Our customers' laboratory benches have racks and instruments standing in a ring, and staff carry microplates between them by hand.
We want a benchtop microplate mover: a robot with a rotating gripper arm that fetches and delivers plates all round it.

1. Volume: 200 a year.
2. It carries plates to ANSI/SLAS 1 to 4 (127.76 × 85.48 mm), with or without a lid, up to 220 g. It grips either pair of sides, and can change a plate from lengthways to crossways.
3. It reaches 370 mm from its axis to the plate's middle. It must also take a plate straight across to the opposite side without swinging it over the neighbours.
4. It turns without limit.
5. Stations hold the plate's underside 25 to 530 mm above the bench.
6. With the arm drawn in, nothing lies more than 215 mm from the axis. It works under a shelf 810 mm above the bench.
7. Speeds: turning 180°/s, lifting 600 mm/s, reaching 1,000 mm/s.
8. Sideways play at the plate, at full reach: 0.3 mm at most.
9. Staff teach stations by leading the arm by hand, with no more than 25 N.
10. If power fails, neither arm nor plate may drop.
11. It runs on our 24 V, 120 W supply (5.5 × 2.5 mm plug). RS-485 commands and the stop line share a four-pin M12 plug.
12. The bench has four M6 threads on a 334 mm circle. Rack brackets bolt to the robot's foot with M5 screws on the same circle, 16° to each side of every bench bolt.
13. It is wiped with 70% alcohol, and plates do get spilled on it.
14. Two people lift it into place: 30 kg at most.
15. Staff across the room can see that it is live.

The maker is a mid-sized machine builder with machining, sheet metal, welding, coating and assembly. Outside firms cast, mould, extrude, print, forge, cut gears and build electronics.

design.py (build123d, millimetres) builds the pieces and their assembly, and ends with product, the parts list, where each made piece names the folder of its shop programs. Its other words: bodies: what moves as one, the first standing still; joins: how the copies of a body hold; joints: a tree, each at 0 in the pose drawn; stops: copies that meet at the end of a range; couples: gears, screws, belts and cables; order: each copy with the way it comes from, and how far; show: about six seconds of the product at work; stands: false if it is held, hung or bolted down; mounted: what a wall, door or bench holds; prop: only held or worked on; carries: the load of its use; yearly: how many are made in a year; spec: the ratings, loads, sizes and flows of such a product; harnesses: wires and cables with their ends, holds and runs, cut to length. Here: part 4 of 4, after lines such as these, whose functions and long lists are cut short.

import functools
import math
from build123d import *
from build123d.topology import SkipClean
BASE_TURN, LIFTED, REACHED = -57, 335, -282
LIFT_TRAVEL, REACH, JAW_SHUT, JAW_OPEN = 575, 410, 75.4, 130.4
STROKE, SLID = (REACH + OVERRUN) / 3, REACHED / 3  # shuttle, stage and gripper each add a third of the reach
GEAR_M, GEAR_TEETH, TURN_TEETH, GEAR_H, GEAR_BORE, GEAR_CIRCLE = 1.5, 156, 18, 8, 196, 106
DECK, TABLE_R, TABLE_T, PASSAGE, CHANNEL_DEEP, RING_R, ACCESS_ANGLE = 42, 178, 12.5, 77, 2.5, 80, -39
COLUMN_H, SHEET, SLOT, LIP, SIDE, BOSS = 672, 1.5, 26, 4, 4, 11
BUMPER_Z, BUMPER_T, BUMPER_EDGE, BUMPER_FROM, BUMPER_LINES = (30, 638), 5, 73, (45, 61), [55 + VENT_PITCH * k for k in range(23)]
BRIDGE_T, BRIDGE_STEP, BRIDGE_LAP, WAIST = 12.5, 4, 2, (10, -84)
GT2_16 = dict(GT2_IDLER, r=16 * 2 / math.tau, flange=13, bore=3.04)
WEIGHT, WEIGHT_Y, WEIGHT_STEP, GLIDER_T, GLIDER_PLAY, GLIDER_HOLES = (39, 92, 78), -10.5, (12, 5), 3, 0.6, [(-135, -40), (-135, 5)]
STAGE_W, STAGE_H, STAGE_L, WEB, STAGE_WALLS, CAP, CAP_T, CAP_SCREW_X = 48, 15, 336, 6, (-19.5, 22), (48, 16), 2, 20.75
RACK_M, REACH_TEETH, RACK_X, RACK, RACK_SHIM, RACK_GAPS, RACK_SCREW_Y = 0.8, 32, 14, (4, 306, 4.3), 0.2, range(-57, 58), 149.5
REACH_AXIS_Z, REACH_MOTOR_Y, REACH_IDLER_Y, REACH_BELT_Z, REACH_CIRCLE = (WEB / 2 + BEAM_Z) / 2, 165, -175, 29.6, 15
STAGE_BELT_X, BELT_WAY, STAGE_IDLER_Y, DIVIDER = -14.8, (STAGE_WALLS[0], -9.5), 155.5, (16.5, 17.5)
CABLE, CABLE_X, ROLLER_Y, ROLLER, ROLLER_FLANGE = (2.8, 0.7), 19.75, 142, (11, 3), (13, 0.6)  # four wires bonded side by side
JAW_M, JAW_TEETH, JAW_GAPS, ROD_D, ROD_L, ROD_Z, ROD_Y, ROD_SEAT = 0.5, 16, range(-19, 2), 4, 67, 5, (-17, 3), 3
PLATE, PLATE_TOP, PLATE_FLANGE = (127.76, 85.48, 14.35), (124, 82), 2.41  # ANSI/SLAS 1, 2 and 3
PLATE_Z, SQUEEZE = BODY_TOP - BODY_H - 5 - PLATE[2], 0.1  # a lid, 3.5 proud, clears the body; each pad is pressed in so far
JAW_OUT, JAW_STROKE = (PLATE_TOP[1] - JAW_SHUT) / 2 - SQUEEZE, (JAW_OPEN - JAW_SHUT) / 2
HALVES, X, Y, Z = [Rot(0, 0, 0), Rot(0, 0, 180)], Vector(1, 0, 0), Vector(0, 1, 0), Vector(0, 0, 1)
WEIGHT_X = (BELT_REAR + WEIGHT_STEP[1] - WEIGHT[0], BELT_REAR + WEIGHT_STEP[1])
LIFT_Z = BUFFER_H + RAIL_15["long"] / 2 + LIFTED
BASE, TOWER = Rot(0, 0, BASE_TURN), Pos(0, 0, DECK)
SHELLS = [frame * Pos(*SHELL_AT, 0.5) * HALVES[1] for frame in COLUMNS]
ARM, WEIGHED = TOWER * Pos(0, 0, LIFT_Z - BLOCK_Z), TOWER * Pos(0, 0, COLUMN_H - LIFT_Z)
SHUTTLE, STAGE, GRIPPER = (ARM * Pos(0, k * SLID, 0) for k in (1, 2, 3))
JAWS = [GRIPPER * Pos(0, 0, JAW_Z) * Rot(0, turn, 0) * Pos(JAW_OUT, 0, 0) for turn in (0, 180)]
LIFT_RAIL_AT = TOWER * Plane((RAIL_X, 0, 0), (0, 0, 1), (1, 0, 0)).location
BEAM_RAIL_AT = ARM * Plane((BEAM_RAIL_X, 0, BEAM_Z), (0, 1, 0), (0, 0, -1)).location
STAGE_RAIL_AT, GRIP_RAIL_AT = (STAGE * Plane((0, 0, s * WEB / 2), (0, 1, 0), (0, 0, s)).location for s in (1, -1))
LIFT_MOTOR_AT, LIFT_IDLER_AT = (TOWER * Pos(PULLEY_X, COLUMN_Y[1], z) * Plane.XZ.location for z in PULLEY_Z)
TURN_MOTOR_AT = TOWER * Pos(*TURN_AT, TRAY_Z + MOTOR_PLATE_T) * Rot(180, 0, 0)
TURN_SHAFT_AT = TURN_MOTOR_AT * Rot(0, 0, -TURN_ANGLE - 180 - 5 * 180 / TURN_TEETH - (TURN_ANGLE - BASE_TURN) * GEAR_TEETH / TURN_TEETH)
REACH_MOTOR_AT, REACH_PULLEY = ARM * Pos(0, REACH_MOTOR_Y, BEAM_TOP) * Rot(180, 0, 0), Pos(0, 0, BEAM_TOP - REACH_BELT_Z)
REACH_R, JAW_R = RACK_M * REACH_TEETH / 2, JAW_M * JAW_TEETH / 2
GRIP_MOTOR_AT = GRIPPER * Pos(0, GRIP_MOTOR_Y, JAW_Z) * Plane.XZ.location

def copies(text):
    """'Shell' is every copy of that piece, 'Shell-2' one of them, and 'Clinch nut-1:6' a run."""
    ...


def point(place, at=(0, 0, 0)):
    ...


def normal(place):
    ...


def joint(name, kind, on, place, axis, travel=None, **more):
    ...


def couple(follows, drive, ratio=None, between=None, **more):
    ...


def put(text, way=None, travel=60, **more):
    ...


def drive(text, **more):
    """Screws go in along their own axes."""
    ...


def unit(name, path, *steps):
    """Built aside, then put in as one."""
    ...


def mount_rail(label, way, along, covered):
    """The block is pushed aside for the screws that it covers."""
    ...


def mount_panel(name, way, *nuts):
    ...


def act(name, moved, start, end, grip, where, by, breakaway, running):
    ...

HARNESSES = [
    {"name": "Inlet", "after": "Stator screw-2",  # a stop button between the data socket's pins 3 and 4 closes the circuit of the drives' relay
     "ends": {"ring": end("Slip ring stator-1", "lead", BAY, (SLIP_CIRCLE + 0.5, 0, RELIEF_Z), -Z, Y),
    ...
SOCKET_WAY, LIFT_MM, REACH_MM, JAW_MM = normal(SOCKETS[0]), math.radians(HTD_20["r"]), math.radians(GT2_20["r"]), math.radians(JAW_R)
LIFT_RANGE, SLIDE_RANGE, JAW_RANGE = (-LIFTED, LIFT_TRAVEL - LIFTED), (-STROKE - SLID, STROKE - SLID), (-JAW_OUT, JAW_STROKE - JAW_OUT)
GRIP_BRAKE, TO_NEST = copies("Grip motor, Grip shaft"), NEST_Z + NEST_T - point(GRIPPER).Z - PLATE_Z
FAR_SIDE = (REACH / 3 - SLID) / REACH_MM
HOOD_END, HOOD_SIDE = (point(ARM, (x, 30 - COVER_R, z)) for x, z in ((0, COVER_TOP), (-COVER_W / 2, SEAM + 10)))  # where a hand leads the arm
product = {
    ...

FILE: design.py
    "joints": [
        joint("tower", "hinge", "base", TOWER, Z),
        joint("turn drive", "hinge", "tower", TURN_MOTOR_AT, Z),
        joint("lift drive", "hinge", "tower", LIFT_MOTOR_AT, -Y, [v / LIFT_MM for v in LIFT_RANGE], holds_by=copies("Lift motor, Lift shaft")),
        joint("lift idler", "hinge", "tower", LIFT_IDLER_AT, -Y),
        joint("arm", "slide", "tower", LIFT_RAIL_AT * Pos(LIFT_Z, 0, 0), Z, LIFT_RANGE),
        joint("counterweight", "slide", "tower", WEIGHED * Pos(sum(WEIGHT_X) / 2, WEIGHT_Y), -Z, LIFT_RANGE),
        joint("reach drive", "hinge", "arm", REACH_MOTOR_AT, Z, [v / REACH_MM for v in SLIDE_RANGE]),
        joint("reach idler", "hinge", "arm", ARM * Pos(0, REACH_IDLER_Y, REACH_BELT_Z), Z),
        joint("shuttle", "slide", "arm", BEAM_RAIL_AT * Pos(SLID, 0, 0), Y, SLIDE_RANGE),
        joint("reach pinion", "hinge", "shuttle", SHUTTLE * Pos(RACK_X, 0, REACH_AXIS_Z), X),
        joint("stage", "slide", "shuttle", STAGE_RAIL_AT * Pos(-SLID, 0, 0), Y, SLIDE_RANGE),
        joint("front idler", "hinge", "stage", STAGE * Pos(STAGE_BELT_X, -STAGE_IDLER_Y), X),
        joint("rear idler", "hinge", "stage", STAGE * Pos(STAGE_BELT_X, STAGE_IDLER_Y), X),
        joint("cable roller", "hinge", "stage", STAGE * Pos(CABLE_X, ROLLER_Y), X),
        joint("gripper", "slide", "stage", GRIP_RAIL_AT * Pos(SLID, 0, 0), Y, SLIDE_RANGE),
        joint("grip drive", "hinge", "gripper", GRIP_MOTOR_AT, Y, [v / JAW_MM for v in JAW_RANGE], holds_by=GRIP_BRAKE),
        joint("right jaw", "slide", "gripper", JAWS[0] * Pos(0, ROD_Y[1], ROD_Z), X, JAW_RANGE),
        joint("left jaw", "slide", "gripper", JAWS[1] * Pos(0, ROD_Y[1], ROD_Z), -X, JAW_RANGE),
        joint("plate", "slide", "gripper", GRIPPER * Pos(0, 0, PLATE_Z), -Z, (0, 30), loose=True, holds_by=copies("Finger pad-1, Microplate")),  # both pads pinch it, and it is free once the jaws open
    ],
    "stops": [
        *[{"joint": "arm", "at": limit, "between": copies(f"Lift block, Buffer-{k + 1}")} for k, limit in enumerate(LIFT_RANGE)],
        *[{"joint": "shuttle", "at": limit, "between": copies(f"Shuttle, Stop sleeve-{k + 1}")} for k, limit in enumerate(SLIDE_RANGE)],
        *[{"joint": "right jaw", "at": limit, "between": copies(f"{piece}-1, Gripper body")} for piece, limit in zip(("Jaw carrier", "Jaw stop washer"), JAW_RANGE)],
    ],
    "couples": [
        couple("turn drive", "tower", GEAR_TEETH / TURN_TEETH, "Turn pinion, Ring gear", planet=True),
        couple("lift idler", "lift drive", None, "Lift idler, Lift pulley", belt="Lift belt-1"),
        couple("arm", "lift drive", LIFT_MM, "Belt clamp-2, Lift pulley", belt="Lift belt-1"),  # clamped to the belt's front run
        couple("counterweight", "lift drive", LIFT_MM, "Belt clamp-1, Lift pulley", belt="Lift belt-1"),  # clamped to its rear run
        couple("reach idler", "reach drive", None, "Reach idler, Reach pulley", belt="Reach belt-1"),
        couple("shuttle", "reach drive", REACH_MM, "Shuttle, Reach pulley", belt="Reach belt-1"),
        couple("reach pinion", "shuttle", math.degrees(1 / REACH_R), "Reach pinion, Reach rack-1", planet=True),
        couple("stage", "reach pinion", math.radians(REACH_R), "Reach rack-2, Reach pinion"),
        couple("front idler", "stage", math.degrees(1 / GT2_16["r"]), "Stage idler-1, Belt grab-1", belt="Stage belt-1"),  # the shuttle holds the stage belt's upper run
        couple("rear idler", "front idler", None, "Stage idler-2, Stage idler-1", belt="Stage belt-1"),
        couple("gripper", "front idler", math.radians(GT2_16["r"]), "Belt grab-3, Stage idler-1", belt="Stage belt-1"),  # the gripper is held to its lower run
        couple("right jaw", "grip drive", JAW_MM, "Jaw rack-1, Jaw pinion"),
        couple("left jaw", "grip drive", JAW_MM, "Jaw rack-2, Jaw pinion"),
    ],
    "order": sum([
        put("Base"), put("Bearing outer ring, Bearing inner ring", Z), drive("Bearing screw"), put("Ring gear", Z), drive("Gear screw"),
        put("Rim cover", -SOCKET_WAY),
        unit("sockets", [60 * SOCKET_WAY], put("Socket plate"), put("Power socket, Data socket", SOCKET_WAY), put("Power socket nut, Data socket nut", -SOCKET_WAY)),
        drive("Rim screw"),
        unit("tower", [60 * Z],
             put("Turntable"), put("Buffer-1, Tie mount-2", Z), drive("Fork screw"), put("Slip ring stator, Slip ring rotor", Z), put("Splash ring", Z),
             unit("lift", [60 * Z],
                  put("Lift column"), put("Tie mount-1, Tie mount-3, Tie mount-5", -Y), put("Tie mount-4", Y), mount_rail("Lift", X, 120 * Z, (6, 7)),
                  unit("weight", [COLUMN_H * Z], put("Counterweight"), put("Glider-1", -Z), put("Glider-2", Z), drive("Glider screw"), put("Belt clamp-1", X)),
                  unit("carriage", [COLUMN_H * Z], put("Lift carriage"), put("Tongue pin", Z), put("Belt anchor, Loop clip", -X), put("Belt clamp-2", -X), drive("Loop screw, Pinch screw")),
                  drive("Carriage screw"),
                  unit("lift motor", [60 * Y], put("Lift motor, Lift shaft"), put("Lift pulley", -Y), drive("Lift set screw")), drive("Lift motor screw"),
                  unit("lift idler", [60 * Y], put("Idler plate"), put("Idler spacer", -Y), put("Lift idler", -Y), put("Lift axle", -Y), put("Lift axle nut", Y)),
                  put("Jack block", Y), drive("Jack block screw"),
                  put("Lift belt", in_place="threaded"),  # the weight is let down into its box on the belt, with its clamp finger-tight
                  drive("Weight screw, Anchor screw, Jack screw, Idler plate screw")),
             put("Plain column", Z, 120), drive("Column screw")),
        drive("Hub screw, Stator screw"),
        unit("turn motor", [33 * Z, -100 * Y], put("Turn motor, Turn shaft"), put("Motor plate", -Z), drive("Turn motor screw"), put("Turn pinion", -Z), put("Turn pin", point(TURN_SHAFT_AT, X) - point(TURN_SHAFT_AT))),
        put("Motor plate washer", Z, 20), drive("Motor plate screw"),
        put("Spacer", -Y), put("Controller", -Y), drive("Controller screw"), put("Light board-1", -X), put("Light board-2", X), drive("Light screw"),
        unit("arm", [-6 * Z, -400 * Y],
             put("Beam"), put("Tie mount-6:7", Z), mount_rail("Beam", -Z, 100 * Y, (2, 4)), put("Stop sleeve", -Z), put("Stop screw", -Z),
             put("Reach axle washer", -Z), put("Reach idler", -Z), put("Reach axle", -Z), put("Reach axle nut", Z),
             put("Shuttle", -Z), drive("Shuttle screw"),
             put("Belt grab-1:2", -Z), drive("Shuttle grab screw, Tension screw-1"), put("Tension nut-1", -Y, 10),
             put("Rack shim-1", -Z), put("Reach rack-1", X), drive("Beam rack screw"),
             unit("post", [60 * X], put("Shuttle post"), put("Cable spring", -Y), drive("Spring screw")), drive("Post screw"),
             put("Pinion shim", X), unit("pinion", [60 * X], put("Reach pinion"), put("Pinion inner ring, Pinion outer ring", X)), drive("Pinion screw"),
             unit("reach motor", [60 * Z], put("Reach motor, Reach shaft"), put("Reach pulley", -Z), drive("Reach set screw")), drive("Reach motor screw"),
             put("Reach belt", in_place="wound"),  # it is pressed into the shuttle's slit before the shuttle goes on, and looped over its wheels now
             unit("stage", [-60 * Z],
                  put("Stage"), mount_rail("Stage", Z, -100 * Y, (12, 14)), mount_rail("Grip", -Z, 100 * Y, (3, 4)), put("Rack shim-2", Z), put("Reach rack-2", Z), drive("Stage rack screw, End screw"),
                  put("Stage idler, Cable roller", Z), put("Idler pin", -X), put("Roller pin", X), put("Stage cap-1", -Y), put("Stage cap-2", Y), drive("Cap screw")),
             drive("Stage screw"),
             unit("lid", [-60 * Z], put("Gripper lid"), put("Belt grab-3:4, Cable clip, Lid grommet", Z), drive("Gripper grab screw, Tension screw-2"), put("Tension nut-2", Y, 10)),
             drive("Gripper screw"), put("Stage belt", in_place="threaded"),  # it is pressed into the grabs before they go on, and tightened now
             unit("gripper", [-60 * Z],
                  put("Gripper body"), put("Jaw bush-3", X), put("Jaw bush-6", -X), put("Jaw bush-1:2", X), put("Jaw bush-4:5", -X),
                  put("Gripper board", Z), drive("Gripper board screw"), put("Barcode reader", -Y), drive("Reader screw"), put("Grip motor, Grip shaft", Z), drive("Grip motor screw"),
                  put("Jaw rack-1, Jaw guide-1", X, 80), put("Jaw rack-2, Jaw guide-2", -X, 80), put("Jaw stop washer", -X), drive("Jaw stop screw"),
                  put("Jaw pinion", path=[-9.5 * Y, 30 * Z]), drive("Jaw set screw"), put("Jaw carrier-1", X), put("Jaw carrier-2", -X), drive("Rod screw, Carrier screw"),
                  *[unit(f"finger {k}", [30 * way], put(f"Finger-{k}"), put(f"Finger pad-{k}", -way)) for k, way in ((1, X), (2, -X))], drive("Finger screw")),
             drive("Lid screw"), put("Arm skirt-1", X), put("Arm skirt-2", -X), drive("Skirt screw")),
        drive("Tongue screw"), put("Loop anchor", -Y), drive("Loop anchor screw"), unit("hood", [60 * Z], put("Arm hood"), put("Insert-1:2", X), put("Insert-3:4", -X)), drive("Hood screw"),
        mount_panel("Front panel", -Y, 0), mount_panel("Rear panel", Y, 1), mount_panel("Plain panel", -X, 2, 3), drive("Panel screw, Rear panel screw"),
        put("Nest post", Z), put("Nest", path=[20 * Z, -300 * Y]), drive("Nest screw"),
        unit("bridge", [60 * Z], put("Bridge"), put("Buffer-2", -Z)), drive("Bridge screw"),
        *[unit(f"shell {k}", [120 * way], put(f"Shell-{k}"), put(f"Diffuser-{k}", -way), put(f"Bumper-{k}", normal(SHELLS[k - 1] * Rot(0, 0, BUMPER_FROM[1]) * Rot(0, 90, 0))))
          for k, way in ((1, -X), (2, X))],
        drive("Shell screw"), put("Microplate", -Z),
    ], []),

    "show": [
        {"light": True, "seconds": 0.3},
        {"move": {"reach drive": -SLID / REACH_MM}, "seconds": 0.8},
        {"move": {"tower": BASE_TURN + 90, "lift drive": TO_NEST / LIFT_MM}, "seconds": 1.1},
        {"move": {"grip drive": JAW_RANGE[1] / JAW_MM}, "seconds": 0.4},
        {"move": {"lift drive": (TO_NEST + 30) / LIFT_MM, "plate": 30}, "seconds": 0.3},
        {"move": {"lift drive": TO_NEST / LIFT_MM, "plate": 0}, "seconds": 0.3},
        {"move": {"grip drive": 0}, "seconds": 0.4},
        {"move": {"tower": -60, "lift drive": 150 / LIFT_MM}, "seconds": 1.3},
        {"move": {"reach drive": FAR_SIDE}, "seconds": 0.8},
        {"move": {"tower": 0, "lift drive": 0, "reach drive": 0}, "seconds": 1.3},
    ],
    "harnesses": HARNESSES,
    "stands": False, "mounted": copies("Base"),  # by four M6 bolts, which belong to the bench
    "carries": [{"on": copies("Finger"), "newtons": 2.5}],
    "spec": {
        "size": [2 * TABLE_R, None, DECK + COLUMN_H + BRIDGE_T], "grams": 25000, "volts": 24, "watts": 120, "range_c": [15, 40],
        "mates": [["Microplate-1", "SBS plate"], ["Nest-1", "SBS nest"]], "wetted": ["Microplate-1"], "meets": ["water", "ethanol"],
        "work": [
            {"drive": "lift drive", "by": "motor", "out": "arm", "travel": LIFT_TRAVEL, "newtons": 25, "rated": 600},
            {"drive": "reach drive", "by": "motor", "out": "gripper", "travel": 2 * STROKE, "newtons": 25, "rated": 200},  # on the stage; the belt pulls 3 x 5 N at the plate and 2 x 5 N of drag
            {"drive": "grip drive", "by": "motor", "out": "right jaw", "travel": JAW_STROKE, "newtons": 11, "rated": 150},
        ],
        "acts": [
            act("turn the tower to teach a station", "tower", 0, 90, "Arm hood-1", HOOD_SIDE, ["grease", "back-driven gear motor"], 8, 6),
            act("raise the arm, brake released", "lift drive", 0, 200 / LIFT_MM, "Arm hood-1", HOOD_END, ["grease", "rail seals", "back-driven gear motor"], 19, 15),
            act("push the gripper through the tower", "reach drive", 0, FAR_SIDE, "Stage-1", point(STAGE, (0, 10 - STAGE_L / 2, 0)), ["grease", "rail seals", "back-driven motor"], 7, 5),
            act("plate grip", "plate", 0, 20, "Microplate-1", point(GRIPPER, (0, -PLATE_TOP[0] / 2, PLATE_Z + 7)), [copies("Finger pad-1, Microplate"), copies("Finger pad-2, Microplate")], 20, 0),
        ],
    },
}
